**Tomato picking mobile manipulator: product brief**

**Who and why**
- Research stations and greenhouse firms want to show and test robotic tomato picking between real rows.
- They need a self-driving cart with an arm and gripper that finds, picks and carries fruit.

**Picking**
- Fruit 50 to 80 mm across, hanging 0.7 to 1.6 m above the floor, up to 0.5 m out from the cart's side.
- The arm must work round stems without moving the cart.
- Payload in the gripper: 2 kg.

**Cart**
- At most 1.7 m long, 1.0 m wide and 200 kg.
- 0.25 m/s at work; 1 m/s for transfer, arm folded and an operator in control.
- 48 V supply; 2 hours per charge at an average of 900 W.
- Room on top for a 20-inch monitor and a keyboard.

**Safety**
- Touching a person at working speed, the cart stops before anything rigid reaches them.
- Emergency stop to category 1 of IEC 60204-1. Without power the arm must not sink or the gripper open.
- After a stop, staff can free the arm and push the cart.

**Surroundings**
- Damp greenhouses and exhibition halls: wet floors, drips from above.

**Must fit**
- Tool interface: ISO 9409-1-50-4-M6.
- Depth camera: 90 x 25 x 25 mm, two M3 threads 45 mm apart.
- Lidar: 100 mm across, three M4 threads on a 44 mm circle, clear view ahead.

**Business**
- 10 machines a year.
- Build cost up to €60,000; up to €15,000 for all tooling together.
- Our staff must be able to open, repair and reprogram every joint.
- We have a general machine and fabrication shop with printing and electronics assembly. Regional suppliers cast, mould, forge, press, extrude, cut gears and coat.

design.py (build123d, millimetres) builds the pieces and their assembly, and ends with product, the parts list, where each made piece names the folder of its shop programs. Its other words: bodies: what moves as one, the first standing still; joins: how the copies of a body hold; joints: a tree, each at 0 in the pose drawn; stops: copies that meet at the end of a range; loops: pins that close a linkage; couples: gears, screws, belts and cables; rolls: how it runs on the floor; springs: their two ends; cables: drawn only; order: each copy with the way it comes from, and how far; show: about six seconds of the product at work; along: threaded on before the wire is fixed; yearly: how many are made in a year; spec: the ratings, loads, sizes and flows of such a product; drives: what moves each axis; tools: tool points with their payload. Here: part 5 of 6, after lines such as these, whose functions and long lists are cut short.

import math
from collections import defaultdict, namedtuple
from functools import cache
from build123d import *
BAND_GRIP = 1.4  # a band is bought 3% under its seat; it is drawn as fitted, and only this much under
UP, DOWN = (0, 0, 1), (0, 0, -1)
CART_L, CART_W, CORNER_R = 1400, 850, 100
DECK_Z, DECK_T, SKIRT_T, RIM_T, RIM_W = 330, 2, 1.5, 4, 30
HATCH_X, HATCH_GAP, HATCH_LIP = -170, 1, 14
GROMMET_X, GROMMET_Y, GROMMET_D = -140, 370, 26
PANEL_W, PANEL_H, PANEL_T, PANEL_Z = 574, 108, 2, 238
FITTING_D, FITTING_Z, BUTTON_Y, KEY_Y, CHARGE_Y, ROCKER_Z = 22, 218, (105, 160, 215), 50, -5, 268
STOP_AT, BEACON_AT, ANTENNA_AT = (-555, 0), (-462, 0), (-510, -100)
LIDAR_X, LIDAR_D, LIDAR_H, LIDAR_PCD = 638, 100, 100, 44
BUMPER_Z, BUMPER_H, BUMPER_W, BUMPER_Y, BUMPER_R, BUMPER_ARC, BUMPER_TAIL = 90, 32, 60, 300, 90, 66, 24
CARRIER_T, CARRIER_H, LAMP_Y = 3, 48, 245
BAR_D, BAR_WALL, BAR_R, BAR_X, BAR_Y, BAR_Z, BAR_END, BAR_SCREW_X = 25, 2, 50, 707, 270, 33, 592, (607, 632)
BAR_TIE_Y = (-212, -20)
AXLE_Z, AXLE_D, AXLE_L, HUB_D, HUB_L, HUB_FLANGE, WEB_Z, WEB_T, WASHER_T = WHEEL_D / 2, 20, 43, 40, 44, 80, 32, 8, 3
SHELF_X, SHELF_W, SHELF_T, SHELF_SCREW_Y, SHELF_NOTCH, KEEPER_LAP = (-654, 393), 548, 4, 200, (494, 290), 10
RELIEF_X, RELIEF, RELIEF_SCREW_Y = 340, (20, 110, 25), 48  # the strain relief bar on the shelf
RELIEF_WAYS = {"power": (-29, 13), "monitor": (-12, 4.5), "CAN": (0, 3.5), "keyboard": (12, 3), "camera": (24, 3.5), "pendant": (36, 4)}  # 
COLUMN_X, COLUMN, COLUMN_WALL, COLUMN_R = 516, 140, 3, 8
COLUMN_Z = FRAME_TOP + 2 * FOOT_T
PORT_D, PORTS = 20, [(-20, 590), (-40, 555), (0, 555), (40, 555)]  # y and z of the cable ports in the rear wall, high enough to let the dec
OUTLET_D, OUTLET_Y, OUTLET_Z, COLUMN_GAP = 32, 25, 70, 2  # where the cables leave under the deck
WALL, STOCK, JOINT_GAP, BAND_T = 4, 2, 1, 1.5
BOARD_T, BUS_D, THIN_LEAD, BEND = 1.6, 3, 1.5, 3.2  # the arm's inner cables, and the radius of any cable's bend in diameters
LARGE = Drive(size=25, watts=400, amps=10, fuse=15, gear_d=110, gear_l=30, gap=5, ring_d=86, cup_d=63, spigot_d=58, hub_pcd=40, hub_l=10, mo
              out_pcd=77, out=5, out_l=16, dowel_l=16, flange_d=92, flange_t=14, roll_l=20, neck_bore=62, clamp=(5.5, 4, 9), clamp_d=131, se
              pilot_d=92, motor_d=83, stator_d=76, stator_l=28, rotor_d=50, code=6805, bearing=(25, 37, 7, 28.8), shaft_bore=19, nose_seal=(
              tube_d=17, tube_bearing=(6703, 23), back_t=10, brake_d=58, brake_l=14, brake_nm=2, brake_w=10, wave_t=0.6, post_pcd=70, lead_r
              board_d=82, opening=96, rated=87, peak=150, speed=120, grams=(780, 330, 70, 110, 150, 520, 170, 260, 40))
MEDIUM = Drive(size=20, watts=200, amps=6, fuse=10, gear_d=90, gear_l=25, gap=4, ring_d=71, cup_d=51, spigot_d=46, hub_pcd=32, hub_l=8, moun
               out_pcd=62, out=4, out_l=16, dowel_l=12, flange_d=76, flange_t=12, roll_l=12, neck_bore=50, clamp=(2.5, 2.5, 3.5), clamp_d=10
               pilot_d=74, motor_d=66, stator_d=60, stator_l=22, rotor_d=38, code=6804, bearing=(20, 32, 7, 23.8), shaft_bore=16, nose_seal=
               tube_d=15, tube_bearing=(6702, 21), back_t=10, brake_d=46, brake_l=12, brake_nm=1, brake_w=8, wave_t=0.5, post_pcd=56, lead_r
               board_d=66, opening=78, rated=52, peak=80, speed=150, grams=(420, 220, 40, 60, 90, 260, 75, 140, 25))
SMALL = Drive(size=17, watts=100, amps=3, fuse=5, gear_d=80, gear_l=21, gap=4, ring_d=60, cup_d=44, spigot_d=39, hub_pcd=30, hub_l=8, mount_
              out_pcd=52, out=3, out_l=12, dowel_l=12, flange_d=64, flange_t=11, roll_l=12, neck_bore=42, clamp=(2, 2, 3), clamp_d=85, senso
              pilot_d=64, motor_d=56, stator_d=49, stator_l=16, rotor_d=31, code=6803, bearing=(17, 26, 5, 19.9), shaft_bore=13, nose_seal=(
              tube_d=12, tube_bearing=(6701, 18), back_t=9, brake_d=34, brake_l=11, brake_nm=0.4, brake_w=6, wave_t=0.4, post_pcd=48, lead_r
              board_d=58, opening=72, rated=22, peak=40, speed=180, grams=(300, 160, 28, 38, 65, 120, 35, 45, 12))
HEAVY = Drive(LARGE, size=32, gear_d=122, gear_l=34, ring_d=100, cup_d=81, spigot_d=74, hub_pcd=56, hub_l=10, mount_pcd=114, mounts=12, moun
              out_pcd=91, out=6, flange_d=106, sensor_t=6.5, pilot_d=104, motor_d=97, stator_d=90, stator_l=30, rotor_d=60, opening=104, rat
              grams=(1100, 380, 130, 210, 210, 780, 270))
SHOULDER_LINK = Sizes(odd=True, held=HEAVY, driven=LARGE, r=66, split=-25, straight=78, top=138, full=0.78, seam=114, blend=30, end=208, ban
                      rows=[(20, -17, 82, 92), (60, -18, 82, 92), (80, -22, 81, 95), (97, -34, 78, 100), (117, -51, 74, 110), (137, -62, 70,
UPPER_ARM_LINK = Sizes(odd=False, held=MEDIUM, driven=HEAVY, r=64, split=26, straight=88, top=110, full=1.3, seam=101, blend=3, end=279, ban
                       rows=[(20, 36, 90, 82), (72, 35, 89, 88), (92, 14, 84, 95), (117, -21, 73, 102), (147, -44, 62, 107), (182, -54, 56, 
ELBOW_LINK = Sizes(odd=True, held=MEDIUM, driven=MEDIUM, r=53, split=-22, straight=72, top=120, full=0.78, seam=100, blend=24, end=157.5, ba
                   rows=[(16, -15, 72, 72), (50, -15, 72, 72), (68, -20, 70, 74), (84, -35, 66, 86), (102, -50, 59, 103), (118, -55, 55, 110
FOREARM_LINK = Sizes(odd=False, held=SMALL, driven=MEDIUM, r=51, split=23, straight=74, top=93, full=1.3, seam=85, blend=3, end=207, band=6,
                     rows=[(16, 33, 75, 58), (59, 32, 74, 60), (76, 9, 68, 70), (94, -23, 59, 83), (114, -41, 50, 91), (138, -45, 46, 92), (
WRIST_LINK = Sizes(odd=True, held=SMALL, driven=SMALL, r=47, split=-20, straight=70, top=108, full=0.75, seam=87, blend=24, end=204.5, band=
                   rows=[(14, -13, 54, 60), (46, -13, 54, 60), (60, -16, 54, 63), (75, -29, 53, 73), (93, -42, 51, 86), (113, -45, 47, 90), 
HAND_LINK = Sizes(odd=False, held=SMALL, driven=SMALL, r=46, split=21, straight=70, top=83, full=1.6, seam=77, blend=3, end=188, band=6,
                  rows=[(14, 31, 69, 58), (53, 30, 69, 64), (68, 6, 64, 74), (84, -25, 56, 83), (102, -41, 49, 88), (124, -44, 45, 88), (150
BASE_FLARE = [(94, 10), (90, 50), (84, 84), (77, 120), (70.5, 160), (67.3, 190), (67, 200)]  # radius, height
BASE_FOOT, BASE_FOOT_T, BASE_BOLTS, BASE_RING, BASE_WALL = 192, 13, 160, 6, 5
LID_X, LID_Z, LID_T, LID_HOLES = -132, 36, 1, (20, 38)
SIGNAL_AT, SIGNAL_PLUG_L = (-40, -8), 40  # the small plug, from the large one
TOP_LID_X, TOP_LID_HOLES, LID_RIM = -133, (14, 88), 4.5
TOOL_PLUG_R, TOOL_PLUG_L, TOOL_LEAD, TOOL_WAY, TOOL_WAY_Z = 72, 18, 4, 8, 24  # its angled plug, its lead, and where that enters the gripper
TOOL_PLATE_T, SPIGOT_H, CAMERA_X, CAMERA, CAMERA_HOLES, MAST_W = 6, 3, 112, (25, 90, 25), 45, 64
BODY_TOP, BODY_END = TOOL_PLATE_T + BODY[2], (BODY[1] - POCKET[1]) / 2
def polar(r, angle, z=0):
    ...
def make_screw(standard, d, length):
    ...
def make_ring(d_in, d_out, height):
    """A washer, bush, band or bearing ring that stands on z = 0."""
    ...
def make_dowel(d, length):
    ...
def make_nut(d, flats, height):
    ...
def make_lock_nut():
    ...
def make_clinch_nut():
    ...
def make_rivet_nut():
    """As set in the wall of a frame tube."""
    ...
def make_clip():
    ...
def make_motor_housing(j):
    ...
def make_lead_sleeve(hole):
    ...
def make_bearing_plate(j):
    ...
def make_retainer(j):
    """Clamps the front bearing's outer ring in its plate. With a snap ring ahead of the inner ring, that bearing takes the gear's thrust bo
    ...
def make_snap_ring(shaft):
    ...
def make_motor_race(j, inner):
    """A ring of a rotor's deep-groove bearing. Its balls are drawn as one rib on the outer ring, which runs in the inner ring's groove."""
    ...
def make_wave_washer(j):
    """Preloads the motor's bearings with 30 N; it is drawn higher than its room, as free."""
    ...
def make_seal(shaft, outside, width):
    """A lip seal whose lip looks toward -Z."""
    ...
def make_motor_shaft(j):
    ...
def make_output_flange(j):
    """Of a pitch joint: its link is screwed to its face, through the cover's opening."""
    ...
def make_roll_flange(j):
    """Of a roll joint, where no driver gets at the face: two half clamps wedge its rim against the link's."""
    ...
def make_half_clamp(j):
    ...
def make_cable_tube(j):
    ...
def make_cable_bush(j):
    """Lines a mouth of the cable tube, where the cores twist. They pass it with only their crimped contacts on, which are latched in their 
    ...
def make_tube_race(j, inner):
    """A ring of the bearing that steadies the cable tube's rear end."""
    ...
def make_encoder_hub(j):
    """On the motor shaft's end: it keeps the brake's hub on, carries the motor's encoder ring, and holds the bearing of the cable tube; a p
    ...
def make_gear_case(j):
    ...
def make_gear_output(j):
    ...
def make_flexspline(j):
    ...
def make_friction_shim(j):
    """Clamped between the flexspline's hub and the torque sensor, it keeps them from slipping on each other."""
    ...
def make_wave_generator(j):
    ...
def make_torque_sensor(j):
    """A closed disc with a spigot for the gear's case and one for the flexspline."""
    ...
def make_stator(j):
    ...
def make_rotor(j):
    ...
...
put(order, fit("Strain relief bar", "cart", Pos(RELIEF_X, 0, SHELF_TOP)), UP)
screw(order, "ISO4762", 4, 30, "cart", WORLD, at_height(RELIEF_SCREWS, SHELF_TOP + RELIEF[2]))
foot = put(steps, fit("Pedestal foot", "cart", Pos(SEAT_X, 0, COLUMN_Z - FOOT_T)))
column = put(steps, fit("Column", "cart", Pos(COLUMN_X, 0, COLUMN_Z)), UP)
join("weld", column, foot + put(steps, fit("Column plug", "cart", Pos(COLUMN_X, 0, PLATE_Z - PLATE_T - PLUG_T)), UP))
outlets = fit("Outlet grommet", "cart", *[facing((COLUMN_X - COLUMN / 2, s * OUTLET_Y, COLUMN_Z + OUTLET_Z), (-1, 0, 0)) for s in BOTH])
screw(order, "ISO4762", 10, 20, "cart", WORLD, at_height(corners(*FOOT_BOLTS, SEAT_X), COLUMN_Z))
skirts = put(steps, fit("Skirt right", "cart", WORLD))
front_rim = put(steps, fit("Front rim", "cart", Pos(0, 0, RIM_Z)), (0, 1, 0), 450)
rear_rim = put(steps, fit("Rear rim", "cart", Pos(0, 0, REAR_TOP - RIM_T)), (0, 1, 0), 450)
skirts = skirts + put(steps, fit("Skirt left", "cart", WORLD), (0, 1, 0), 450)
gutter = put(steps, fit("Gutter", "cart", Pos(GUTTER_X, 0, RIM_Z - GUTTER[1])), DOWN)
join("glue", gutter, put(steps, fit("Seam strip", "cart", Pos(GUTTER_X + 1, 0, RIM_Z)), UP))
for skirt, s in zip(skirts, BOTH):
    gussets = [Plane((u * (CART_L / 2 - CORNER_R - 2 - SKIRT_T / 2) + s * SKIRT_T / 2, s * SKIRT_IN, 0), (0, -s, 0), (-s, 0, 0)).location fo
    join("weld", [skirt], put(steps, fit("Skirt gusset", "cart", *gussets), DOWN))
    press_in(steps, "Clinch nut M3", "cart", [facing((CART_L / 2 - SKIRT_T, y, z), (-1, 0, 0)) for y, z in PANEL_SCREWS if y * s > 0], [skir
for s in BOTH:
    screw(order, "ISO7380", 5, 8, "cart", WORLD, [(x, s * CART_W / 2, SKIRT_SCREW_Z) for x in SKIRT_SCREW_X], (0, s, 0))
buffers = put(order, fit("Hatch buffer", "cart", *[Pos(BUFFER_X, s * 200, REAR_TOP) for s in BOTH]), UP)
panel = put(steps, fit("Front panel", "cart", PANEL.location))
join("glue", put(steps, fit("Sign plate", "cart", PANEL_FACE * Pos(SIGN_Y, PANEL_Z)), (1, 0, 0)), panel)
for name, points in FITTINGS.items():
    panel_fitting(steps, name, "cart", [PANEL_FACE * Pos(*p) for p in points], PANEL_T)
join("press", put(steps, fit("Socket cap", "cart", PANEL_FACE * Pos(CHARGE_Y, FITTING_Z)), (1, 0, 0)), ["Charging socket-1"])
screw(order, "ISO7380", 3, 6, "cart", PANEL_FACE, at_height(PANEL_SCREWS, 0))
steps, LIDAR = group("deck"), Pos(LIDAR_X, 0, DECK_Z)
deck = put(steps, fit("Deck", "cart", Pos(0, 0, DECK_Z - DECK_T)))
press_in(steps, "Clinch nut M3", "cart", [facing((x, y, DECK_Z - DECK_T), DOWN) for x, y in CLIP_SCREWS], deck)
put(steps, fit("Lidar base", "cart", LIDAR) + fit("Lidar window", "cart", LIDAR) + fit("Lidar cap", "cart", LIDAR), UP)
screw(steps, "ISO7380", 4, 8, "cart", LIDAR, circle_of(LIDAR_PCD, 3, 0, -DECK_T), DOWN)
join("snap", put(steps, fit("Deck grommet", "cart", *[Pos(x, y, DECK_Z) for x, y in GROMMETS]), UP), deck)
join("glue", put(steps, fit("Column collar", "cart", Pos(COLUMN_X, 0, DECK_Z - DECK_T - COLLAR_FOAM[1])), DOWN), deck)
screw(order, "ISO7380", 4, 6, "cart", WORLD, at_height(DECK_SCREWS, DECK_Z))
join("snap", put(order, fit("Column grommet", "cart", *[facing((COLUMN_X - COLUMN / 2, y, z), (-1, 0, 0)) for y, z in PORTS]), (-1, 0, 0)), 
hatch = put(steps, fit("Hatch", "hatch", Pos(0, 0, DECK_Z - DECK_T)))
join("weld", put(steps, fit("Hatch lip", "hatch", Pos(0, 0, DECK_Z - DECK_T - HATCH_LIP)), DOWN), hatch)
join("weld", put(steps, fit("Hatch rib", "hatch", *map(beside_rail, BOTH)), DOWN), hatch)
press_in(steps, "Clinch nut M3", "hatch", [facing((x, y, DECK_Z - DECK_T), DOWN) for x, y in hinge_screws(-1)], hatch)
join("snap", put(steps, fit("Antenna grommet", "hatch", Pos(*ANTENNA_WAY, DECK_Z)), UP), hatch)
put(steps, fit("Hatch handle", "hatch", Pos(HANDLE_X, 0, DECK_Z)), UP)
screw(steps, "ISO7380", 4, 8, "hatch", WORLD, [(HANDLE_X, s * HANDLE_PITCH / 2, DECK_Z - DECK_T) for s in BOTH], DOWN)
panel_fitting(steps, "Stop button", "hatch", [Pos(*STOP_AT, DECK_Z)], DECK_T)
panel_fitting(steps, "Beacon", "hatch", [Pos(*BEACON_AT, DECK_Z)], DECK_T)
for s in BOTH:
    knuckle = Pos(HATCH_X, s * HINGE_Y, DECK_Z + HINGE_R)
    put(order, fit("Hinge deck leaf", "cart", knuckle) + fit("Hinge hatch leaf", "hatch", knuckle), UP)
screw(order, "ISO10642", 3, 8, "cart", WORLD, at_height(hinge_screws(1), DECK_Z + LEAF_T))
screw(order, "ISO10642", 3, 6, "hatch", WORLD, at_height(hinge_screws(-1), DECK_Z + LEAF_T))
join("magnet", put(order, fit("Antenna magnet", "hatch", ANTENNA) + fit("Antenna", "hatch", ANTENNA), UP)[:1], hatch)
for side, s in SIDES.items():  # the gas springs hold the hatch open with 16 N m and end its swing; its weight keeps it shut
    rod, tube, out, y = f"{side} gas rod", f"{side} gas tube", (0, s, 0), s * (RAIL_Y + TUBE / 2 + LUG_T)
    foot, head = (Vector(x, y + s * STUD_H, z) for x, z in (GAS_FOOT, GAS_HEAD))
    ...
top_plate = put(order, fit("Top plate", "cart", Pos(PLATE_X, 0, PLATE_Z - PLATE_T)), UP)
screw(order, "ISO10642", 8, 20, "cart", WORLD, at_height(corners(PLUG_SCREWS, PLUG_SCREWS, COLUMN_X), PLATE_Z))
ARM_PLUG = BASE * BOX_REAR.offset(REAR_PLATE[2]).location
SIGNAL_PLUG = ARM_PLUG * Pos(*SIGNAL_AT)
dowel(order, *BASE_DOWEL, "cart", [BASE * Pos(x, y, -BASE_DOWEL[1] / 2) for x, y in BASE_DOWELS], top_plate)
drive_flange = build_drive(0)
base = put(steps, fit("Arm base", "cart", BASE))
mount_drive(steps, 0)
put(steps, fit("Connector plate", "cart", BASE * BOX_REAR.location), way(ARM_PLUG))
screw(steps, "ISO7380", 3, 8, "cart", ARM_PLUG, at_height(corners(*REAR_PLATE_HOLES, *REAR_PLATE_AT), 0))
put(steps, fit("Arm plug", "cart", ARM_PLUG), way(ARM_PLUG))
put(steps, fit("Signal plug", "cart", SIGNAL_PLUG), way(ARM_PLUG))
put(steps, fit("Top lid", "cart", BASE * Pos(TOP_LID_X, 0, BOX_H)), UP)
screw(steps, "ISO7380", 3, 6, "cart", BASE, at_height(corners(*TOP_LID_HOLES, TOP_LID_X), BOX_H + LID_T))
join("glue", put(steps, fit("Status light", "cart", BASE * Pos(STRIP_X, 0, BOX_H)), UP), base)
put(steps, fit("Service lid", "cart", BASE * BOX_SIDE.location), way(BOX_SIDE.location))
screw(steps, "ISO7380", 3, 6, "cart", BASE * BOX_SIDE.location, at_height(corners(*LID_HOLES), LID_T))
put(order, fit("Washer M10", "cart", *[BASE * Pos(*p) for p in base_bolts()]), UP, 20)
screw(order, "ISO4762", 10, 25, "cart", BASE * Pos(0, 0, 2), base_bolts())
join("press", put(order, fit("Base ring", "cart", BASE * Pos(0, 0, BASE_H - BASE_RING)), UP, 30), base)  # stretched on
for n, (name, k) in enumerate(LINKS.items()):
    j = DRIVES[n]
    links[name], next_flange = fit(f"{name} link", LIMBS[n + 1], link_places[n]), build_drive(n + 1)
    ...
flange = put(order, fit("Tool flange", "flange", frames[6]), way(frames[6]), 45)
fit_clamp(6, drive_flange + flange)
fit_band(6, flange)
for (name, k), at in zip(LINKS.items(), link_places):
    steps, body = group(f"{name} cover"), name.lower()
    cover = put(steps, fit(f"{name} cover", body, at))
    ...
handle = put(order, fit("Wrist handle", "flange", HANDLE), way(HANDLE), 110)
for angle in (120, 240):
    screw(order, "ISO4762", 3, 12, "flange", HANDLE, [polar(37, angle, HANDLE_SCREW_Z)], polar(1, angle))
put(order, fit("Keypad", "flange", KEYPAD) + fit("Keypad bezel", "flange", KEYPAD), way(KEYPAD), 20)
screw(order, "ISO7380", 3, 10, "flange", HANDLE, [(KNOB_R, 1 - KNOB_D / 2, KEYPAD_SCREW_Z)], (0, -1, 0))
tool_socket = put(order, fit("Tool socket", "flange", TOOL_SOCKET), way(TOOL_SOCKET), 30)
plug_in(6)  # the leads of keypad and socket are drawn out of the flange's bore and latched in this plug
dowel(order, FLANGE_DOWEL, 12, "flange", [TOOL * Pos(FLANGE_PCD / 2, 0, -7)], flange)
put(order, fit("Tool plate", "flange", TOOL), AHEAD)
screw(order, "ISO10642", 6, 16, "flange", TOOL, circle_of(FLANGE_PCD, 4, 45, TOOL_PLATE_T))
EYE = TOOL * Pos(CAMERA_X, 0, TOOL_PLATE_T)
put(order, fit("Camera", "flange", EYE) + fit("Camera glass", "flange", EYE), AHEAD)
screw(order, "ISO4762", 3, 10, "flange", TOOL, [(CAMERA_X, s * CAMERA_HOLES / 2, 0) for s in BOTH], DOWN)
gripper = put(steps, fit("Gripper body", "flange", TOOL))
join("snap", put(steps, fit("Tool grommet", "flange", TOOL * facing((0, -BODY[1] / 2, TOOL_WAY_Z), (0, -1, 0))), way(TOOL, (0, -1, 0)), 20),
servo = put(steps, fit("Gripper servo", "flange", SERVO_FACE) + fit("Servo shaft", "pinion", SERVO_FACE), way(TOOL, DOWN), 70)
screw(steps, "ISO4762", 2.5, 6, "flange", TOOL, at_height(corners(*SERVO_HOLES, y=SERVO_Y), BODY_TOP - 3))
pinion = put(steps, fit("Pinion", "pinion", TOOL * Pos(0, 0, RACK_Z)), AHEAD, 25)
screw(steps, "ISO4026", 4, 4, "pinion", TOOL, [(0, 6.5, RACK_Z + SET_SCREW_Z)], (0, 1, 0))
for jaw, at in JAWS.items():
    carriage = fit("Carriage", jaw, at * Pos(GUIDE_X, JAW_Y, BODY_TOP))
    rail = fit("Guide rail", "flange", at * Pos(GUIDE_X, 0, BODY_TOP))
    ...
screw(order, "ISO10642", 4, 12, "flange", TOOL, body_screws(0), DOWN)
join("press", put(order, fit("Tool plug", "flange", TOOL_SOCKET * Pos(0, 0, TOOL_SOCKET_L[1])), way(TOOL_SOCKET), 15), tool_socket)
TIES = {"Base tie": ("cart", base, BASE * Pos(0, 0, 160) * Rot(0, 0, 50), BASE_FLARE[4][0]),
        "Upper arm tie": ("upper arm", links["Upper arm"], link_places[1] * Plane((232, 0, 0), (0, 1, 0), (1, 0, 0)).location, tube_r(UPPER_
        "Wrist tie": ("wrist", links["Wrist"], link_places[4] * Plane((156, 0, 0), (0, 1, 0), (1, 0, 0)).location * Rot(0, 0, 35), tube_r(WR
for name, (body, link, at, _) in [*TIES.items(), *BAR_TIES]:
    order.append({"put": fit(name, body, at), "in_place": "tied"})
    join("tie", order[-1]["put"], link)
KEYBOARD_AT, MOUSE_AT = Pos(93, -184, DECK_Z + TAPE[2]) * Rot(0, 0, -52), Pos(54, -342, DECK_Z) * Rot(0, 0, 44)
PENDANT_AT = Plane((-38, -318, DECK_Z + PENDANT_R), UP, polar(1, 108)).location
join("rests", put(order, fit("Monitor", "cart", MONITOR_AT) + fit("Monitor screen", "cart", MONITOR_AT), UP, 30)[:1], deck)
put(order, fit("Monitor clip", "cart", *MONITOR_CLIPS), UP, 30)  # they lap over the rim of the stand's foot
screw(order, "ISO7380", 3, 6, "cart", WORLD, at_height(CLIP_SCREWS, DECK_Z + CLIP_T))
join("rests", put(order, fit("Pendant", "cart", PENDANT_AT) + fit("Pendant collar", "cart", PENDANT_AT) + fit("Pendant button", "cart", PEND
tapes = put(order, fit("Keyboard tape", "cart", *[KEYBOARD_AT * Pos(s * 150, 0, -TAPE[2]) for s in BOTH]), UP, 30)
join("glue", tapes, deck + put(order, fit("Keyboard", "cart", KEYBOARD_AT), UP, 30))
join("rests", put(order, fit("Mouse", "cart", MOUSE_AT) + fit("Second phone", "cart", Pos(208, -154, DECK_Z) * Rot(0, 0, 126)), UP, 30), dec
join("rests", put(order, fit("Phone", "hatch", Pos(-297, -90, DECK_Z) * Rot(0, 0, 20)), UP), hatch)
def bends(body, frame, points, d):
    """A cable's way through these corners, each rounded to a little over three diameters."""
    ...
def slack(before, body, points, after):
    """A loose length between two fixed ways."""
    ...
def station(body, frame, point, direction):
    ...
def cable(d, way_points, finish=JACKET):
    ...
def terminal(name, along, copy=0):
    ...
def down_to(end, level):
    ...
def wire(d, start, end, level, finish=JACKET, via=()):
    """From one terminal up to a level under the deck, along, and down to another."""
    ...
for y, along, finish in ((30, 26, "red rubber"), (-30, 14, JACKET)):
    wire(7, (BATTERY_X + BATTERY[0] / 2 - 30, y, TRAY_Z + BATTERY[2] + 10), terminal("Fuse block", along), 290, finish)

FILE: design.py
for copy, s in enumerate(BOTH):
    wire(6, terminal("Branch block", -6 + 7 * copy), terminal("Wheel drive", -35, copy), 304, "red rubber")
    wire(6, terminal("Branch block", 8 + 7 * copy), terminal("Wheel drive", -25, copy), 304)
    wire(3, terminal("Arm controller", 70 + 10 * copy), terminal("Wheel drive", 40, copy), 306, "blue rubber")
    wire(3, terminal("Safety relay", -8 + 4 * copy), terminal("Wheel drive", 55, copy), 310, "yellow rubber")
    wire(3, terminal("Control fuse block", -11 - 4 * copy), terminal("Wheel drive", 10, copy), 298, "grey rubber")
    wire(3, terminal("Wheel drive", -10, copy), terminal("Release relay", -6 + 6 * copy), 262, "grey rubber")
    lead, (x, y) = terminal("Release relay", -21 + 7 * copy), SHELF_WAYS[2 + copy]
    cable(6, bends("cart", WORLD, [lead, (*lead[:2], 268), (x, y, 268), (x, y, 180)], 6) + bends(f"{list(SIDES)[copy]} swing arm", WORLD, [(x - 30, s * 60, AXLE_Z + 10), (80, s * 85, AXLE_Z), (30, s * 85, AXLE_Z)], 6), "grey rubber")
    lead, (x, y) = terminal("Wheel drive", -58, copy), SHELF_WAYS[copy]
    cable(6, bends("cart", WORLD, [lead, (*lead[:2], 268), (x, y, 268), (x, y, 180)], 6) + bends(f"{list(SIDES)[copy]} swing arm", WORLD, [(x - 30, s * 150, AXLE_Z + 10), (80, s * 110, AXLE_Z), (30, s * 110, AXLE_Z)], 6), "orange rubber")
wire(3, terminal("Safety relay", 0), terminal("Arm controller", -40), 300, "yellow rubber")
wire(3, terminal("Safety relay", 4), terminal("Release relay", 10), 294, "yellow rubber")
wire(3, terminal("Safety relay", -16), terminal("Release relay", 15), 290, "grey rubber")
wire(3, terminal("Supply fuse block", -6), terminal("Safety relay", -24), 286, "grey rubber")
wire(3, terminal("Safety relay", -20), terminal("Branch block", -32), 296, "grey rubber")
for name, along, inlet in (("Converter 24 V", 12, 36), ("Converter 12 V", 20, -36)):
    wire(5, terminal("Supply fuse block", along), terminal(name, -42), 290 - along, "grey rubber")
    wire(5, terminal(name, 0), terminal("Control fuse block", inlet), 262, "grey rubber")
for name, along, fuse in (("Vision computer", 85, 28), ("Arm controller", 55, 21), ("Network switch", -36, 14), ("Safety relay", -40, 7), ("Network switch", 40, -21), ("Release relay", 20, -32)):
    wire(4, terminal("Control fuse block", fuse), terminal(name, along), 302, "grey rubber")
for name, along, port in (("Vision computer", 70, -20), ("Arm controller", 40, -8)):
    wire(4, terminal("Network switch", port), terminal(name, along), 310, "blue rubber")

PANEL_BACK = CART_L / 2 + PANEL_T - FITTING_DEPTH
panel_ends = [terminal("Supply fuse block", 3), terminal("Fuse block", -15), terminal("Safety relay", 40), terminal("Safety relay", 34), terminal("Safety relay", 28), terminal("Arm controller", 5)]
for k, ((y, z), end) in enumerate(zip([p for points in FITTINGS.values() for p in points], panel_ends)):
    x, level, d = PANEL_BACK - 18 - 6 * (k == 1), 300 + 3 * k, 5 if k < 2 else 3.5
    cable(d, bends("cart", WORLD, [(PANEL_BACK, y, z), (x, y, z), (x, y, level), (610, 95 + 5 * k, level), (420, 95 + 5 * k, level), *down_to(end, level)], d))
BACKING = CARRIER_X - CARRIER_T
for x, y, z, end, level in ((BACKING, 0.5 * LAMP_Y, BUMPER_Z + 16, terminal("Safety relay", 22), 316), (BACKING, LAMP_Y - 20, BUMPER_Z + 40, terminal("Control fuse block", 0), 294), (BACKING, 20 - LAMP_Y, BUMPER_Z + 40, terminal("Control fuse block", -7), 294)):
    cable(2.5, bends("cart", WORLD, [(x, y, z), (x - 20, y, z), (x - 20, y, level), (420, y, level), *down_to(end, level)], 2.5))
cable(2.5, bends("cart", WORLD, [(-BACKING, -140, BUMPER_Z + 16), (20 - BACKING, -140, BUMPER_Z + 16), (20 - BACKING, -140, 292), *down_to(terminal("Safety relay", -36), 292)], 2.5))


def from_hatch(d, start, end, y):
    """Under the hatch, through a slack loop at its hinges, and on to a terminal."""
    inside = bends("cart", WORLD, [(HATCH_X + 40, y, 306), *down_to(end, 306)], d)
    cable(d, slack(start, "cart", [(HATCH_X - 35, y, 245)], inside))


for (x, y), end, lane in ((STOP_AT, terminal("Safety relay", 16), -40), (BEACON_AT, terminal("Arm controller", -20), 70)):
    from_hatch(3, bends("hatch", WORLD, [(x, y, DECK_Z - FITTING_DEPTH), (x, y, 282), (x + 50, lane, 290), (HATCH_X - 130, lane, 300)], 3), end, lane)
x, y = ANTENNA_WAY
from_hatch(2, bends("hatch", WORLD, [(ANTENNA_AT[0] + 12, ANTENNA_AT[1] + 9, DECK_Z + 4), (x - 12, y - 9, DECK_Z + 9), (x, y, DECK_Z + 9), (x, y, 305), (HATCH_X - 130, y, 305)], 2), terminal("Vision computer", -60), y)


def round_bumper(y, tie, d, end, level):
    """Down the cart's front, under the bumper, through a tie on the guard bar, and up inside to a terminal."""
    x, z, on = CARRIER_X + BUMPER_W + d, BAR_Z + BAR_D / 2 + 3.6, math.copysign(18, tie - y)
    inside = [(u, tie + on, v) for u, v in ((BAR_X, z), (650, z), (650, 108), (672, 140), (672, level))] + [(u, min(tie + on, -100), level) for u in (610, 420)]
    return bends("cart", WORLD, [(x, y, 125), (x, y, 70), (BAR_X, tie - on, z), *inside, *down_to(end, level)], d)


cable(3.5, slack(station("cart", LIDAR, polar(LIDAR_D / 2, 62, 10), polar(1, 62)), "cart", [(688, 118, 337), (711, 150, 322), (728, 138, 230)], round_bumper(120, BAR_TIE_Y[1], 3.5, terminal("Network switch", 30), 270)))
cable(3.5, slack(station("cart", MONITOR_AT * SCREEN_PLACE, (-60, 26, 40), (0, 1, 0)), "cart", [(412, -92, 385), (470, -105, 340), (560, -125, 334), (640, -150, 335), (704, -185, 333), (724, -190, 250)],
                 round_bumper(-190, BAR_TIE_Y[0], 3.5, terminal("Control fuse block", -28), 290)))

COLUMN_REAR = COLUMN_X - COLUMN / 2


def down_column(port, name, shift, level, end, via=()):
    """In at a port of the column, down inside it, out under the deck, through the strain relief bar, and along a level to a terminal."""
    (y, z), (lane, d) = PORTS[port], RELIEF_WAYS[name]
    low = math.copysign(OUTLET_Y, y - 1 + 2 * (port == 2)) + shift
    x = COLUMN_REAR + BEND * d + 12
    gripped = [(RELIEF_X + run, lane, SHELF_TOP + RELIEF[2] / 2) for run in (35, -35)]
    onward = [*gripped, *at_height([(RELIEF_X - 85, lane), *via], level), *down_to(end, level)]
    return bends("cart", WORLD, [(COLUMN_REAR - 12, y, z), (x, y, z), (x, low, COLUMN_Z + OUTLET_Z), (COLUMN_REAR - 25, low, COLUMN_Z + OUTLET_Z), *onward], d)


knee = ARM_PLUG * PLUG_KNEE
cable(13, slack(station("cart", knee, (0, 0, ARM_PLUG_L), UP), "cart", [(185, -25, 765), (118, -25, 680), (112, -25, 570), (190, -18, 505), (300, -12, 520), (380, -20, 572)],
                down_column(0, "power", -4, 297, terminal("Branch block", -18), [(-130, 3)])), "#d8c21e rubber")
cable(3, slack(station("cart", KEYBOARD_AT, (-KEYBOARD[0] / 2, 0, 6), (-1, 0, 0)), "cart", [(-50, 60, 345), (40, 110, 338), (170, 70, 334), (160, -10, 334), (70, 10, 340), (110, 90, 346), (300, 30, 350), (392, 4, 420), (406, 0, 520)],
               down_column(2, "keyboard", -5, 312, terminal("Vision computer", 20))))
cable(4, slack(station("cart", PENDANT_AT, (0, 0, PENDANT_L), UP), "cart", [(-110, -10, 350), (-40, 80, 372), (60, 130, 350), (190, 100, 336), (200, 20, 340), (120, 0, 348), (110, 60, 356), (300, 70, 356), (390, 44, 420), (402, 40, 515)],
               down_column(3, "pendant", 5, 304, terminal("Safety relay", 8))))
cable(4.5, slack(station("cart", MONITOR_AT * SCREEN_PLACE, (-110, 26, 50), (0, 1, 0)), "cart", [(385, -62, 470), (398, -44, 525)], down_column(1, "monitor", 8, 308, terminal("Vision computer", 0))))

cable(3.5, slack(station("cart", SIGNAL_PLUG, (0, 0, SIGNAL_PLUG_L), UP), "cart", [(280, 15, 810), (285, 10, 760), (345, 4, 700), (368, 0, 620), (392, 0, 565)],
                 down_column(2, "CAN", -9, 300, terminal("Arm controller", 30))))


def eye(name, sign):
    body, _, at, r = TIES[name]
    return [s for z in (-4, 8)[::sign] for s in station(body, at, (r + 3.6, 0, z), (0, 0, sign))]


lead = station("flange", EYE, (0, CAMERA[1] / 2, 12), (0, 1, 0)) + station("flange", EYE, (-4, 62, -8), DOWN)
lead = slack(lead, "hand", [(960, 495, 1058), (900, 455, 1050), (820, 400, 1000), (780, 300, 880), (800, 235, 920), (852, 222, 1020)], eye("Wrist tie", 1))
lead = slack(lead, "forearm", [(878, 192, 1150), (888, 182, 1205), (935, 190, 1255), (965, 280, 1275), (928, 393, 1255), (848, 362, 1180), (790, 280, 1128), (735, 222, 1150), (735, 205, 1235)], eye("Upper arm tie", -1))
lead = slack(lead, "upper arm", [(590, 165, 1240), (500, 135, 1228), (425, 100, 1215), (378, 48, 1165), (404, 60, 1070), (480, 95, 1015), (545, 78, 985)], eye("Base tie", -1))
cable(3.5, slack(lead, "cart", [(600, 78, 850), (636, 85, 770), (636, 88, 660), (615, 98, 560), (560, 100, 590), (470, 100, 575), (418, 78, 560), (408, 48, 556)],
                 down_column(3, "camera", 0, 316, terminal("Vision computer", 40))))


if __name__ == "__main__":
    assembly = Compound(children=[
        *[at * make_rail() for at in places["Rail"]],  # Rail
        *[at * make_cross_tube() for at in places["Cross tube"]],  # Cross tube
        *[at * make_castor_pad() for at in places["Castor pad"]],  # Castor pad
        *[at * make_spring_pad() for at in places["Spring pad"]],  # Spring pad
        *[at * make_pivot_lug() for at in places["Pivot lug"]],  # Pivot lug
        *[at * make_post(POST_L) for at in places["Post"]],  # Post
        *[at * make_post(REAR_POST_L) for at in places["Rear post"]],  # Rear post
        *[at * make_skirt_bracket() for at in places["Skirt bracket"]],  # Skirt bracket
        *[at * make_gas_lug() for at in places["Gas spring lug"]],  # Gas spring lug
        *[at * make_pedestal_seat() for at in places["Pedestal seat"]],  # Pedestal seat
        *[at * make_shelf_keeper() for at in places["Shelf keeper"]],  # Shelf keeper
        *[at * make_hanger(True) for at in places["Front hanger"]],  # Front hanger
        *[at * make_bumper_web() for at in places["Bumper web"]],  # Bumper web
        *[at * make_bumper_carrier() for at in places["Bumper carrier"]],  # Bumper carrier
        *[at * make_hanger(False) for at in places["Rear hanger"]],  # Rear hanger
        *[at * make_rivet_nut() for at in places["Rivet nut M6"]],  # Rivet nut M6
        *[at * make_safety_edge() for at in places["Safety edge"]],  # Safety edge
        *[at * make_lamp() for at in places["Lamp"]],  # Lamp
        *[at * make_guard_bar() for at in places["Guard bar"]],  # Guard bar
        *[at * make_bar_sleeve() for at in places["Bar sleeve"]],  # Bar sleeve
        *[at * make_screw("ISO4762", 6, 35) for at in places["Cap screw M6x35"]],  # Cap screw M6x35
        *[at * make_castor_wheel() for at in places["Castor wheel"]],  # Castor wheel
        *[at * make_castor_plate() for at in places["Castor plate"]],  # Castor plate
        *[at * make_castor_fork() for at in places["Castor fork"]],  # Castor fork
        *[at * make_screw("ISO4762", 8, 20) for at in places["Cap screw M8x20"]],  # Cap screw M8x20
        *[at * make_lock_nut() for at in places["Lock nut M8"]],  # Lock nut M8
        *[at * make_swing_arm(False) for at in places["Swing arm right"]],  # Swing arm right
        *[at * make_pivot_bush() for at in places["Pivot bush"]],  # Pivot bush
        *[at * make_gearmotor() for at in places["Gearmotor"]],  # Gearmotor
        *[at * make_axle() for at in places["Gearmotor axle"]],  # Gearmotor axle
        *[at * make_screw("ISO4762", 6, 20) for at in places["Cap screw M6x20"]],  # Cap screw M6x20
        *[at * make_bump_buffer() for at in places["Bump buffer"]],  # Bump buffer
        *[at * make_suspension_spring() for at in places["Suspension spring"]],  # Suspension spring
        *[at * make_pivot_pin() for at in places["Pivot pin"]],  # Pivot pin
        *[at * make_ring(*PIN_SHIM) for at in places["Pin shim"]],  # Pin shim
        *[at * make_clip() for at in places["E-clip"]],  # E-clip
        *[at * make_wheel_hub() for at in places["Wheel hub"]],  # Wheel hub
        *[at * make_end_washer() for at in places["End washer"]],  # End washer
        *[at * make_screw("ISO4762", 6, 16) for at in places["Cap screw M6x16"]],  # Cap screw M6x16
        *[at * make_wheel_rim() for at in places["Wheel rim"]],  # Wheel rim
        *[at * make_tyre() for at in places["Tyre"]],  # Tyre
        *[at * make_swing_arm(True) for at in places["Swing arm left"]],  # Swing arm left
        *[at * make_battery_tray() for at in places["Battery tray"]],  # Battery tray
        *[at * make_battery() for at in places["Battery"]],  # Battery
        *[at * make_battery_strap() for at in places["Battery strap"]],  # Battery strap
        *[at * make_battery_pad() for at in places["Battery pad"]],  # Battery pad
        *[at * make_shelf() for at in places["Shelf"]],  # Shelf
        *[at * make_grommet(GROMMET_D, SHELF_T, 6) for at in places["Shelf grommet"]],  # Shelf grommet
        *[at * make_unit("Vision computer") for at in places["Vision computer"]],  # Vision computer
        *[at * make_screw("ISO4762", 4, 6) for at in places["Cap screw M4x6"]],  # Cap screw M4x6
        *[at * make_unit("Arm controller") for at in places["Arm controller"]],  # Arm controller
        *[at * make_unit("Wheel drive") for at in places["Wheel drive"]],  # Wheel drive
        *[at * make_unit("Network switch") for at in places["Network switch"]],  # Network switch
        *[at * make_unit("Fuse block") for at in places["Fuse block"]],  # Fuse block
        *[at * make_unit("Supply fuse block") for at in places["Supply fuse block"]],  # Supply fuse block
        *[at * make_unit("Main switch") for at in places["Main switch"]],  # Main switch
        *[at * make_unit("Contactor") for at in places["Contactor"]],  # Contactor
        *[at * make_unit("Precharge resistor") for at in places["Precharge resistor"]],  # Precharge resistor
        *[at * make_unit("Precharge relay") for at in places["Precharge relay"]],  # Precharge relay
        *[at * make_unit("Release relay") for at in places["Release relay"]],  # Release relay
        *[at * make_unit("Branch block") for at in places["Branch block"]],  # Branch block
        *[at * make_unit("Brake chopper") for at in places["Brake chopper"]],  # Brake chopper
        *[at * make_unit("Safety relay") for at in places["Safety relay"]],  # Safety relay
        *[at * make_unit("Control fuse block") for at in places["Control fuse block"]],  # Control fuse block
        *[at * make_unit("Converter 24 V") for at in places["Converter 24 V"]],  # Converter 24 V
        *[at * make_unit("Converter 12 V") for at in places["Converter 12 V"]],  # Converter 12 V
        *[at * make_relief_bar() for at in places["Strain relief bar"]],  # Strain relief bar
        *[at * make_screw("ISO4762", 4, 30) for at in places["Cap screw M4x30"]],  # Cap screw M4x30
        *[at * make_pedestal_foot() for at in places["Pedestal foot"]],  # Pedestal foot
        *[at * make_column() for at in places["Column"]],  # Column
        *[at * make_column_plug() for at in places["Column plug"]],  # Column plug
        *[at * make_grommet(OUTLET_D, COLUMN_WALL, 27) for at in places["Outlet grommet"]],  # Outlet grommet
        *[at * make_screw("ISO4762", 10, 20) for at in places["Cap screw M10x20"]],  # Cap screw M10x20
        *[at * make_skirt(-1) for at in places["Skirt right"]],  # Skirt right
        *[at * make_front_rim() for at in places["Front rim"]],  # Front rim
        *[at * make_rear_rim() for at in places["Rear rim"]],  # Rear rim
        *[at * make_skirt(1) for at in places["Skirt left"]],  # Skirt left
        *[at * make_gutter() for at in places["Gutter"]],  # Gutter
        *[at * make_seam_strip() for at in places["Seam strip"]],  # Seam strip
        *[at * make_skirt_gusset() for at in places["Skirt gusset"]],  # Skirt gusset
        *[at * make_clinch_nut() for at in places["Clinch nut M3"]],  # Clinch nut M3
        *[at * make_screw("ISO7380", 5, 8) for at in places["Button screw M5x8"]],  # Button screw M5x8
        *[at * make_buffer() for at in places["Hatch buffer"]],  # Hatch buffer
        *[at * make_front_panel() for at in places["Front panel"]],  # Front panel
        *[at * make_sign_plate() for at in places["Sign plate"]],  # Sign plate
        *[at * make_fitting("Isolator") for at in places["Isolator"]],  # Isolator
        *[at * make_nut(FITTING_D, 26, 4) for at in places["Panel nut"]],  # Panel nut
        *[at * make_fitting("Charging socket") for at in places["Charging socket"]],  # Charging socket
        *[at * make_fitting("Key switch") for at in places["Key switch"]],  # Key switch
        *[at * make_fitting("Push button") for at in places["Push button"]],  # Push button
        *[at * make_socket_cap() for at in places["Socket cap"]],  # Socket cap
        *[at * make_screw("ISO7380", 3, 6) for at in places["Button screw M3x6"]],  # Button screw M3x6
        *[at * make_deck() for at in places["Deck"]],  # Deck
        *[at * make_lidar_base() for at in places["Lidar base"]],  # Lidar base
        *[at * make_lidar_window() for at in places["Lidar window"]],  # Lidar window
        *[at * make_lidar_cap() for at in places["Lidar cap"]],  # Lidar cap
        *[at * make_screw("ISO7380", 4, 8) for at in places["Button screw M4x8"]],  # Button screw M4x8
        *[at * make_grommet(GROMMET_D, DECK_T, 0) for at in places["Deck grommet"]],  # Deck grommet
        *[at * make_column_collar() for at in places["Column collar"]],  # Column collar
        *[at * make_screw("ISO7380", 4, 6) for at in places["Button screw M4x6"]],  # Button screw M4x6
        *[at * make_grommet(PORT_D, COLUMN_WALL, 15) for at in places["Column grommet"]],  # Column grommet
        *[at * make_hatch() for at in places["Hatch"]],  # Hatch
        *[at * make_hatch_lip() for at in places["Hatch lip"]],  # Hatch lip
        *[at * make_hatch_rib() for at in places["Hatch rib"]],  # Hatch rib
        *[at * make_grommet(ANTENNA_HOLE, DECK_T, 3) for at in places["Antenna grommet"]],  # Antenna grommet
        *[at * make_hatch_handle() for at in places["Hatch handle"]],  # Hatch handle
        *[at * make_fitting("Stop button") for at in places["Stop button"]],  # Stop button
        *[at * make_fitting("Beacon") for at in places["Beacon"]],  # Beacon
        *[at * make_hinge_leaf(1) for at in places["Hinge deck leaf"]],  # Hinge deck leaf
        *[at * make_hinge_leaf(-1) for at in places["Hinge hatch leaf"]],  # Hinge hatch leaf
        *[at * make_screw("ISO10642", 3, 8) for at in places["Sunk screw M3x8"]],  # Sunk screw M3x8
        *[at * make_screw("ISO10642", 3, 6) for at in places["Sunk screw M3x6"]],  # Sunk screw M3x6
        *[at * make_antenna_magnet() for at in places["Antenna magnet"]],  # Antenna magnet
        *[at * make_antenna() for at in places["Antenna"]],  # Antenna
        *[at * make_gas_spring(False) for at in places["Gas spring rod"]],  # Gas spring rod
        *[at * make_gas_spring(True) for at in places["Gas spring tube"]],  # Gas spring tube
        *[at * make_ball_stud() for at in places["Ball stud"]],  # Ball stud
        *[at * make_top_plate() for at in places["Top plate"]],  # Top plate
        *[at * make_screw("ISO10642", 8, 20) for at in places["Sunk screw M8x20"]],  # Sunk screw M8x20
        *[at * make_dowel(6, 12) for at in places["Dowel 6x12"]],  # Dowel 6x12
        *[at * make_bearing_plate(LARGE) for at in places["Bearing plate 25"]],  # Bearing plate 25
        *[at * make_motor_race(LARGE, True) for at in places["Bearing inner ring 25"]],  # Bearing inner ring 25
        *[at * make_motor_race(LARGE, False) for at in places["Bearing outer ring 25"]],  # Bearing outer ring 25
        *[at * make_retainer(LARGE) for at in places["Bearing retainer 25"]],  # Bearing retainer 25
        *[at * make_screw("ISO7380", 3, 8) for at in places["Button screw M3x8"]],  # Button screw M3x8
        *[at * make_motor_shaft(LARGE) for at in places["Motor shaft 25"]],  # Motor shaft 25
        *[at * make_rotor(LARGE) for at in places["Rotor 25"]],  # Rotor 25
        *[at * make_snap_ring(LARGE.bore) for at in places["Snap ring 25"]],  # Snap ring 25
        *[at * make_gear_output(LARGE) for at in places["Gear output 25"]],  # Gear output 25
        *[at * make_flexspline(LARGE) for at in places["Flexspline 25"]],  # Flexspline 25
        *[at * make_wave_generator(LARGE) for at in places["Wave generator 25"]],  # Wave generator 25
        *[at * make_gear_case(LARGE) for at in places["Gear case 25"]],  # Gear case 25
        *[at * make_seal(*LARGE.hub_seal) for at in places["Hub seal 25"]],  # Hub seal 25
        *[at * make_friction_shim(LARGE) for at in places["Friction shim 25"]],  # Friction shim 25
        *[at * make_torque_sensor(LARGE) for at in places["Torque sensor 25"]],  # Torque sensor 25
        *[at * make_screw("ISO10642", 5, 10) for at in places["Sunk screw M5x10"]],  # Sunk screw M5x10
        *[at * make_roll_flange(LARGE) for at in places["Roll flange 25"]],  # Roll flange 25
        *[at * make_seal(*LARGE.nose_seal) for at in places["Nose seal 25"]],  # Nose seal 25
        *[at * make_cable_tube(LARGE) for at in places["Cable tube 25"]],  # Cable tube 25
        *[at * make_cable_bush(LARGE) for at in places["Cable bush 25"]],  # Cable bush 25
        *[at * make_dowel(5, 16) for at in places["Dowel 5x16"]],  # Dowel 5x16
        *[at * make_encoder_hub(LARGE) for at in places["Encoder hub 25"]],  # Encoder hub 25
        *[at * make_motor_magnet(LARGE) for at in places["Motor encoder ring 25"]],  # Motor encoder ring 25
        *[at * make_drive_board(LARGE) for at in places["Drive board 25"]],  # Drive board 25
        *[at * make_read_head() for at in places["Read head"]],  # Read head
        *[at * make_socket("Bus terminal") for at in places["Bus terminal"]],  # Bus terminal
        *[at * make_socket("Minus terminal") for at in places["Minus terminal"]],  # Minus terminal
        *[at * make_socket("Control socket") for at in places["Control socket"]],  # Control socket
        *[at * make_socket("Motor terminal") for at in places["Motor terminal"]],  # Motor terminal
        *[at * make_socket("Brake socket") for at in places["Brake socket"]],  # Brake socket
        *[at * make_socket("Sensor socket") for at in places["Sensor socket"]],  # Sensor socket
        *[at * make_motor_housing(LARGE) for at in places["Motor housing 25"]],  # Motor housing 25
        *[at * make_lead_sleeve(LARGE.lead_hole) for at in places["Lead sleeve 6"]],  # Lead sleeve 6
        *[at * make_dowel(4, 12) for at in places["Dowel 4x12"]],  # Dowel 4x12
        *[at * make_stator(LARGE) for at in places["Stator 25"]],  # Stator 25
        *[at * make_wave_washer(LARGE) for at in places["Wave washer 25"]],  # Wave washer 25
        *[at * make_screw("ISO4762", 4, 45) for at in places["Cap screw M4x45"]],  # Cap screw M4x45
        *[at * make_snap_ring(LARGE.seat) for at in places["Snap ring 24"]],  # Snap ring 24
        *[at * make_brake(LARGE) for at in places["Brake 25"]],  # Brake 25
        *[at * make_brake_disc(LARGE) for at in places["Brake disc 25"]],  # Brake disc 25
        *[at * make_spacer(LARGE.post_l) for at in places["Spacer M3x22"]],  # Spacer M3x22
        *[at * make_screw("ISO10642", 5, 20) for at in places["Sunk screw M5x20"]],  # Sunk screw M5x20
        *[at * make_tube_race(LARGE, True) for at in places["Tube bearing inner ring 25"]],  # Tube bearing inner ring 25
        *[at * make_tube_race(LARGE, False) for at in places["Tube bearing outer ring 25"]],  # Tube bearing outer ring 25
        *[at * make_output_magnet(LARGE) for at in places["Output encoder ring 25"]],  # Output encoder ring 25
        *[at * make_screw("ISO4762", 3, 6) for at in places["Cap screw M3x6"]],  # Cap screw M3x6
        *[at * make_board_anchor(LARGE) for at in places["Board anchor 25"]],  # Board anchor 25
        *[at * make_screw("ISO7380", 3, 12) for at in places["Button screw M3x12"]],  # Button screw M3x12
        *[at * make_flange_anchor() for at in places["Flange anchor"]],  # Flange anchor
        *[at * make_screw("ISO4762", 3, 10) for at in places["Cap screw M3x10"]],  # Cap screw M3x10
        *[at * make_joint_connector(False) for at in places["Joint socket"]],  # Joint socket
        *[at * make_core_tie() for at in places["Core tie"]],  # Core tie
        *[at * make_arm_base() for at in places["Arm base"]],  # Arm base
        *[at * make_screw("ISO4762", 4, 55) for at in places["Cap screw M4x55"]],  # Cap screw M4x55
        *[at * make_connector_plate() for at in places["Connector plate"]],  # Connector plate
        *[at * make_arm_plug() for at in places["Arm plug"]],  # Arm plug
        *[at * make_signal_plug() for at in places["Signal plug"]],  # Signal plug
        *[at * make_service_lid(TOP_LID_HOLES) for at in places["Top lid"]],  # Top lid
        *[at * make_status_light() for at in places["Status light"]],  # Status light
        *[at * make_service_lid(LID_HOLES) for at in places["Service lid"]],  # Service lid
        *[at * make_ring(10.5, 20, 2) for at in places["Washer M10"]],  # Washer M10
        *[at * make_screw("ISO4762", 10, 25) for at in places["Cap screw M10x25"]],  # Cap screw M10x25
        *[at * make_ring(2 * (BASE_FLARE[-1][0] - BAND_T) - BAND_GRIP, 2 * BASE_FLARE[-1][0] + 1, BASE_RING - 2) for at in places["Base ring"]],  # Base ring

        *[at * make_link(SHOULDER_LINK) for at in places["Shoulder link"]],  # Shoulder link
        *[at * make_bearing_plate(HEAVY) for at in places["Bearing plate 32"]],  # Bearing plate 32
        *[at * make_motor_shaft(HEAVY) for at in places["Motor shaft 32"]],  # Motor shaft 32
        *[at * make_rotor(HEAVY) for at in places["Rotor 32"]],  # Rotor 32
        *[at * make_gear_output(HEAVY) for at in places["Gear output 32"]],  # Gear output 32
        *[at * make_flexspline(HEAVY) for at in places["Flexspline 32"]],  # Flexspline 32
        *[at * make_wave_generator(HEAVY) for at in places["Wave generator 32"]],  # Wave generator 32
        *[at * make_gear_case(HEAVY) for at in places["Gear case 32"]],  # Gear case 32
        *[at * make_friction_shim(HEAVY) for at in places["Friction shim 32"]],  # Friction shim 32
        *[at * make_torque_sensor(HEAVY) for at in places["Torque sensor 32"]],  # Torque sensor 32
        *[at * make_screw("ISO10642", 6, 10) for at in places["Sunk screw M6x10"]],  # Sunk screw M6x10
        *[at * make_output_flange(HEAVY) for at in places["Output flange 32"]],  # Output flange 32
        *[at * make_cable_tube(HEAVY) for at in places["Cable tube 32"]],  # Cable tube 32
        *[at * make_motor_housing(HEAVY) for at in places["Motor housing 32"]],  # Motor housing 32
        *[at * make_stator(HEAVY) for at in places["Stator 32"]],  # Stator 32
        *[at * make_screw("ISO4762", 4, 50) for at in places["Cap screw M4x50"]],  # Cap screw M4x50
        *[at * make_screw("ISO4762", 4, 60) for at in places["Cap screw M4x60"]],  # Cap screw M4x60
        *[at * make_joint_connector(True) for at in places["Joint plug"]],  # Joint plug
        *[at * make_half_clamp(LARGE) for at in places["Half clamp 25"]],  # Half clamp 25
        *[at * make_screw("ISO4762", 5, 20) for at in places["Cap screw M5x20"]],  # Cap screw M5x20
        *[at * make_band(0) for at in places["Band A1"]],  # Band A1
        *[at * make_link(UPPER_ARM_LINK) for at in places["Upper arm link"]],  # Upper arm link
        *[at * make_bearing_plate(MEDIUM) for at in places["Bearing plate 20"]],  # Bearing plate 20
        *[at * make_motor_race(MEDIUM, True) for at in places["Bearing inner ring 20"]],  # Bearing inner ring 20
        *[at * make_motor_race(MEDIUM, False) for at in places["Bearing outer ring 20"]],  # Bearing outer ring 20
        *[at * make_retainer(MEDIUM) for at in places["Bearing retainer 20"]],  # Bearing retainer 20
        *[at * make_motor_shaft(MEDIUM) for at in places["Motor shaft 20"]],  # Motor shaft 20
        *[at * make_rotor(MEDIUM) for at in places["Rotor 20"]],  # Rotor 20
        *[at * make_snap_ring(MEDIUM.bore) for at in places["Snap ring 20"]],  # Snap ring 20
        *[at * make_gear_output(MEDIUM) for at in places["Gear output 20"]],  # Gear output 20
        *[at * make_flexspline(MEDIUM) for at in places["Flexspline 20"]],  # Flexspline 20
        *[at * make_wave_generator(MEDIUM) for at in places["Wave generator 20"]],  # Wave generator 20
        *[at * make_gear_case(MEDIUM) for at in places["Gear case 20"]],  # Gear case 20
        *[at * make_seal(*MEDIUM.hub_seal) for at in places["Hub seal 20"]],  # Hub seal 20
        *[at * make_friction_shim(MEDIUM) for at in places["Friction shim 20"]],  # Friction shim 20
        *[at * make_torque_sensor(MEDIUM) for at in places["Torque sensor 20"]],  # Torque sensor 20
        *[at * make_screw("ISO10642", 4, 8) for at in places["Sunk screw M4x8"]],  # Sunk screw M4x8
        *[at * make_roll_flange(MEDIUM) for at in places["Roll flange 20"]],  # Roll flange 20
        *[at * make_seal(*MEDIUM.nose_seal) for at in places["Nose seal 20"]],  # Nose seal 20
        *[at * make_cable_tube(MEDIUM) for at in places["Cable tube 20"]],  # Cable tube 20
        *[at * make_cable_bush(MEDIUM) for at in places["Cable bush 20"]],  # Cable bush 20
        *[at * make_encoder_hub(MEDIUM) for at in places["Encoder hub 20"]],  # Encoder hub 20
        *[at * make_motor_magnet(MEDIUM) for at in places["Motor encoder ring 20"]],  # Motor encoder ring 20
        *[at * make_drive_board(MEDIUM) for at in places["Drive board 20"]],  # Drive board 20
        *[at * make_motor_housing(MEDIUM) for at in places["Motor housing 20"]],  # Motor housing 20
        *[at * make_lead_sleeve(MEDIUM.lead_hole) for at in places["Lead sleeve 5"]],  # Lead sleeve 5
        *[at * make_dowel(3, 12) for at in places["Dowel 3x12"]],  # Dowel 3x12
        *[at * make_stator(MEDIUM) for at in places["Stator 20"]],  # Stator 20
        *[at * make_wave_washer(MEDIUM) for at in places["Wave washer 20"]],  # Wave washer 20
        *[at * make_screw("ISO4762", 3, 40) for at in places["Cap screw M3x40"]],  # Cap screw M3x40
        *[at * make_snap_ring(MEDIUM.seat) for at in places["Snap ring 19"]],  # Snap ring 19
        *[at * make_brake(MEDIUM) for at in places["Brake 20"]],  # Brake 20
        *[at * make_brake_disc(MEDIUM) for at in places["Brake disc 20"]],  # Brake disc 20
        *[at * make_spacer(MEDIUM.post_l) for at in places["Spacer M3x20"]],  # Spacer M3x20
        *[at * make_screw("ISO10642", 4, 12) for at in places["Sunk screw M4x12"]],  # Sunk screw M4x12
        *[at * make_tube_race(MEDIUM, True) for at in places["Tube bearing inner ring 20"]],  # Tube bearing inner ring 20
        *[at * make_tube_race(MEDIUM, False) for at in places["Tube bearing outer ring 20"]],  # Tube bearing outer ring 20
        *[at * make_output_magnet(MEDIUM) for at in places["Output encoder ring 20"]],  # Output encoder ring 20
        *[at * make_board_anchor(MEDIUM) for at in places["Board anchor 20"]],  # Board anchor 20
        *[at * make_band(1) for at in places["Band A2"]],  # Band A2
        *[at * make_screw("ISO4762", 3, 50) for at in places["Cap screw M3x50"]],  # Cap screw M3x50
        *[at * make_link(ELBOW_LINK) for at in places["Elbow link"]],  # Elbow link
        *[at * make_output_flange(MEDIUM) for at in places["Output flange 20"]],  # Output flange 20
        *[at * make_screw("ISO4762", 4, 16) for at in places["Cap screw M4x16"]],  # Cap screw M4x16
        *[at * make_half_clamp(MEDIUM) for at in places["Half clamp 20"]],  # Half clamp 20
        *[at * make_band(2) for at in places["Band A3"]],  # Band A3
        *[at * make_link(FOREARM_LINK) for at in places["Forearm link"]],  # Forearm link
        *[at * make_bearing_plate(SMALL) for at in places["Bearing plate 17"]],  # Bearing plate 17
        *[at * make_motor_race(SMALL, True) for at in places["Bearing inner ring 17"]],  # Bearing inner ring 17
        *[at * make_motor_race(SMALL, False) for at in places["Bearing outer ring 17"]],  # Bearing outer ring 17
        *[at * make_retainer(SMALL) for at in places["Bearing retainer 17"]],  # Bearing retainer 17
        *[at * make_motor_shaft(SMALL) for at in places["Motor shaft 17"]],  # Motor shaft 17
        *[at * make_rotor(SMALL) for at in places["Rotor 17"]],  # Rotor 17
        *[at * make_snap_ring(SMALL.bore) for at in places["Snap ring 17"]],  # Snap ring 17
        *[at * make_gear_output(SMALL) for at in places["Gear output 17"]],  # Gear output 17
        *[at * make_flexspline(SMALL) for at in places["Flexspline 17"]],  # Flexspline 17
        *[at * make_wave_generator(SMALL) for at in places["Wave generator 17"]],  # Wave generator 17
        *[at * make_gear_case(SMALL) for at in places["Gear case 17"]],  # Gear case 17
        *[at * make_seal(*SMALL.hub_seal) for at in places["Hub seal 17"]],  # Hub seal 17
        *[at * make_friction_shim(SMALL) for at in places["Friction shim 17"]],  # Friction shim 17
        *[at * make_torque_sensor(SMALL) for at in places["Torque sensor 17"]],  # Torque sensor 17
        *[at * make_roll_flange(SMALL) for at in places["Roll flange 17"]],  # Roll flange 17
        *[at * make_seal(*SMALL.nose_seal) for at in places["Nose seal 17"]],  # Nose seal 17
        *[at * make_cable_tube(SMALL) for at in places["Cable tube 17"]],  # Cable tube 17
        *[at * make_cable_bush(SMALL) for at in places["Cable bush 17"]],  # Cable bush 17
        *[at * make_encoder_hub(SMALL) for at in places["Encoder hub 17"]],  # Encoder hub 17
        *[at * make_motor_magnet(SMALL) for at in places["Motor encoder ring 17"]],  # Motor encoder ring 17
        *[at * make_drive_board(SMALL) for at in places["Drive board 17"]],  # Drive board 17
        *[at * make_motor_housing(SMALL) for at in places["Motor housing 17"]],  # Motor housing 17
        *[at * make_stator(SMALL) for at in places["Stator 17"]],  # Stator 17
        *[at * make_wave_washer(SMALL) for at in places["Wave washer 17"]],  # Wave washer 17
        *[at * make_screw("ISO4762", 3, 35) for at in places["Cap screw M3x35"]],  # Cap screw M3x35
        *[at * make_snap_ring(SMALL.seat) for at in places["Snap ring 16"]],  # Snap ring 16
        *[at * make_brake(SMALL) for at in places["Brake 17"]],  # Brake 17
        *[at * make_brake_disc(SMALL) for at in places["Brake disc 17"]],  # Brake disc 17
        *[at * make_spacer(SMALL.post_l) for at in places["Spacer M3x19"]],  # Spacer M3x19
        *[at * make_screw("ISO10642", 3, 12) for at in places["Sunk screw M3x12"]],  # Sunk screw M3x12
        *[at * make_tube_race(SMALL, True) for at in places["Tube bearing inner ring 17"]],  # Tube bearing inner ring 17
        *[at * make_tube_race(SMALL, False) for at in places["Tube bearing outer ring 17"]],  # Tube bearing outer ring 17
        *[at * make_output_magnet(SMALL) for at in places["Output encoder ring 17"]],  # Output encoder ring 17
        *[at * make_board_anchor(SMALL) for at in places["Board anchor 17"]],  # Board anchor 17
        *[at * make_band(3) for at in places["Band A4"]],  # Band A4
        *[at * make_screw("ISO4762", 3, 45) for at in places["Cap screw M3x45"]],  # Cap screw M3x45
        *[at * make_link(WRIST_LINK) for at in places["Wrist link"]],  # Wrist link
        *[at * make_output_flange(SMALL) for at in places["Output flange 17"]],  # Output flange 17
        *[at * make_screw("ISO4762", 3, 12) for at in places["Cap screw M3x12"]],  # Cap screw M3x12
        *[at * make_half_clamp(SMALL) for at in places["Half clamp 17"]],  # Half clamp 17
        *[at * make_band(4) for at in places["Band A5"]],  # Band A5
        *[at * make_link(HAND_LINK) for at in places["Hand link"]],  # Hand link
        *[at * make_band(5) for at in places["Band A6"]],  # Band A6
        *[at * make_tool_flange() for at in places["Tool flange"]],  # Tool flange
        *[at * make_band(6) for at in places["Band A7"]],  # Band A7
        *[at * make_cover(SHOULDER_LINK) for at in places["Shoulder cover"]],  # Shoulder cover
        *[at * make_cover_gasket(LARGE) for at in places["Cover gasket 25"]],  # Cover gasket 25
        *[at * make_cover(UPPER_ARM_LINK) for at in places["Upper arm cover"]],  # Upper arm cover
        *[at * make_cover_gasket(HEAVY) for at in places["Cover gasket 32"]],  # Cover gasket 32
        *[at * make_cover(ELBOW_LINK) for at in places["Elbow cover"]],  # Elbow cover
        *[at * make_cover_gasket(MEDIUM) for at in places["Cover gasket 20"]],  # Cover gasket 20
        *[at * make_cover(FOREARM_LINK) for at in places["Forearm cover"]],  # Forearm cover
        *[at * make_cover(WRIST_LINK) for at in places["Wrist cover"]],  # Wrist cover
        *[at * make_cover_gasket(SMALL) for at in places["Cover gasket 17"]],  # Cover gasket 17
        *[at * make_cover(HAND_LINK) for at in places["Hand cover"]],  # Hand cover
        *[at * make_handle() for at in places["Wrist handle"]],  # Wrist handle
        *[at * make_keypad() for at in places["Keypad"]],  # Keypad
        *[at * make_keypad_bezel() for at in places["Keypad bezel"]],  # Keypad bezel
        *[at * make_screw("ISO7380", 3, 10) for at in places["Button screw M3x10"]],  # Button screw M3x10
        *[at * make_tool_socket() for at in places["Tool socket"]],  # Tool socket
        *[at * make_tool_plate() for at in places["Tool plate"]],  # Tool plate
        *[at * make_screw("ISO10642", 6, 16) for at in places["Sunk screw M6x16"]],  # Sunk screw M6x16
        *[at * make_camera() for at in places["Camera"]],  # Camera
        *[at * make_camera_glass() for at in places["Camera glass"]],  # Camera glass
        *[at * make_gripper_body() for at in places["Gripper body"]],  # Gripper body
        *[at * make_grommet(TOOL_WAY, BODY_END, TOOL_LEAD) for at in places["Tool grommet"]],  # Tool grommet
        *[at * make_servo() for at in places["Gripper servo"]],  # Gripper servo
        *[at * make_servo_shaft() for at in places["Servo shaft"]],  # Servo shaft
        *[at * make_screw("ISO4762", 2.5, 6) for at in places["Cap screw M2.5x6"]],  # Cap screw M2.5x6
        *[at * make_pinion() for at in places["Pinion"]],  # Pinion
        *[at * make_screw("ISO4026", 4, 4) for at in places["Set screw M4x4"]],  # Set screw M4x4
        *[at * make_carriage() for at in places["Carriage"]],  # Carriage
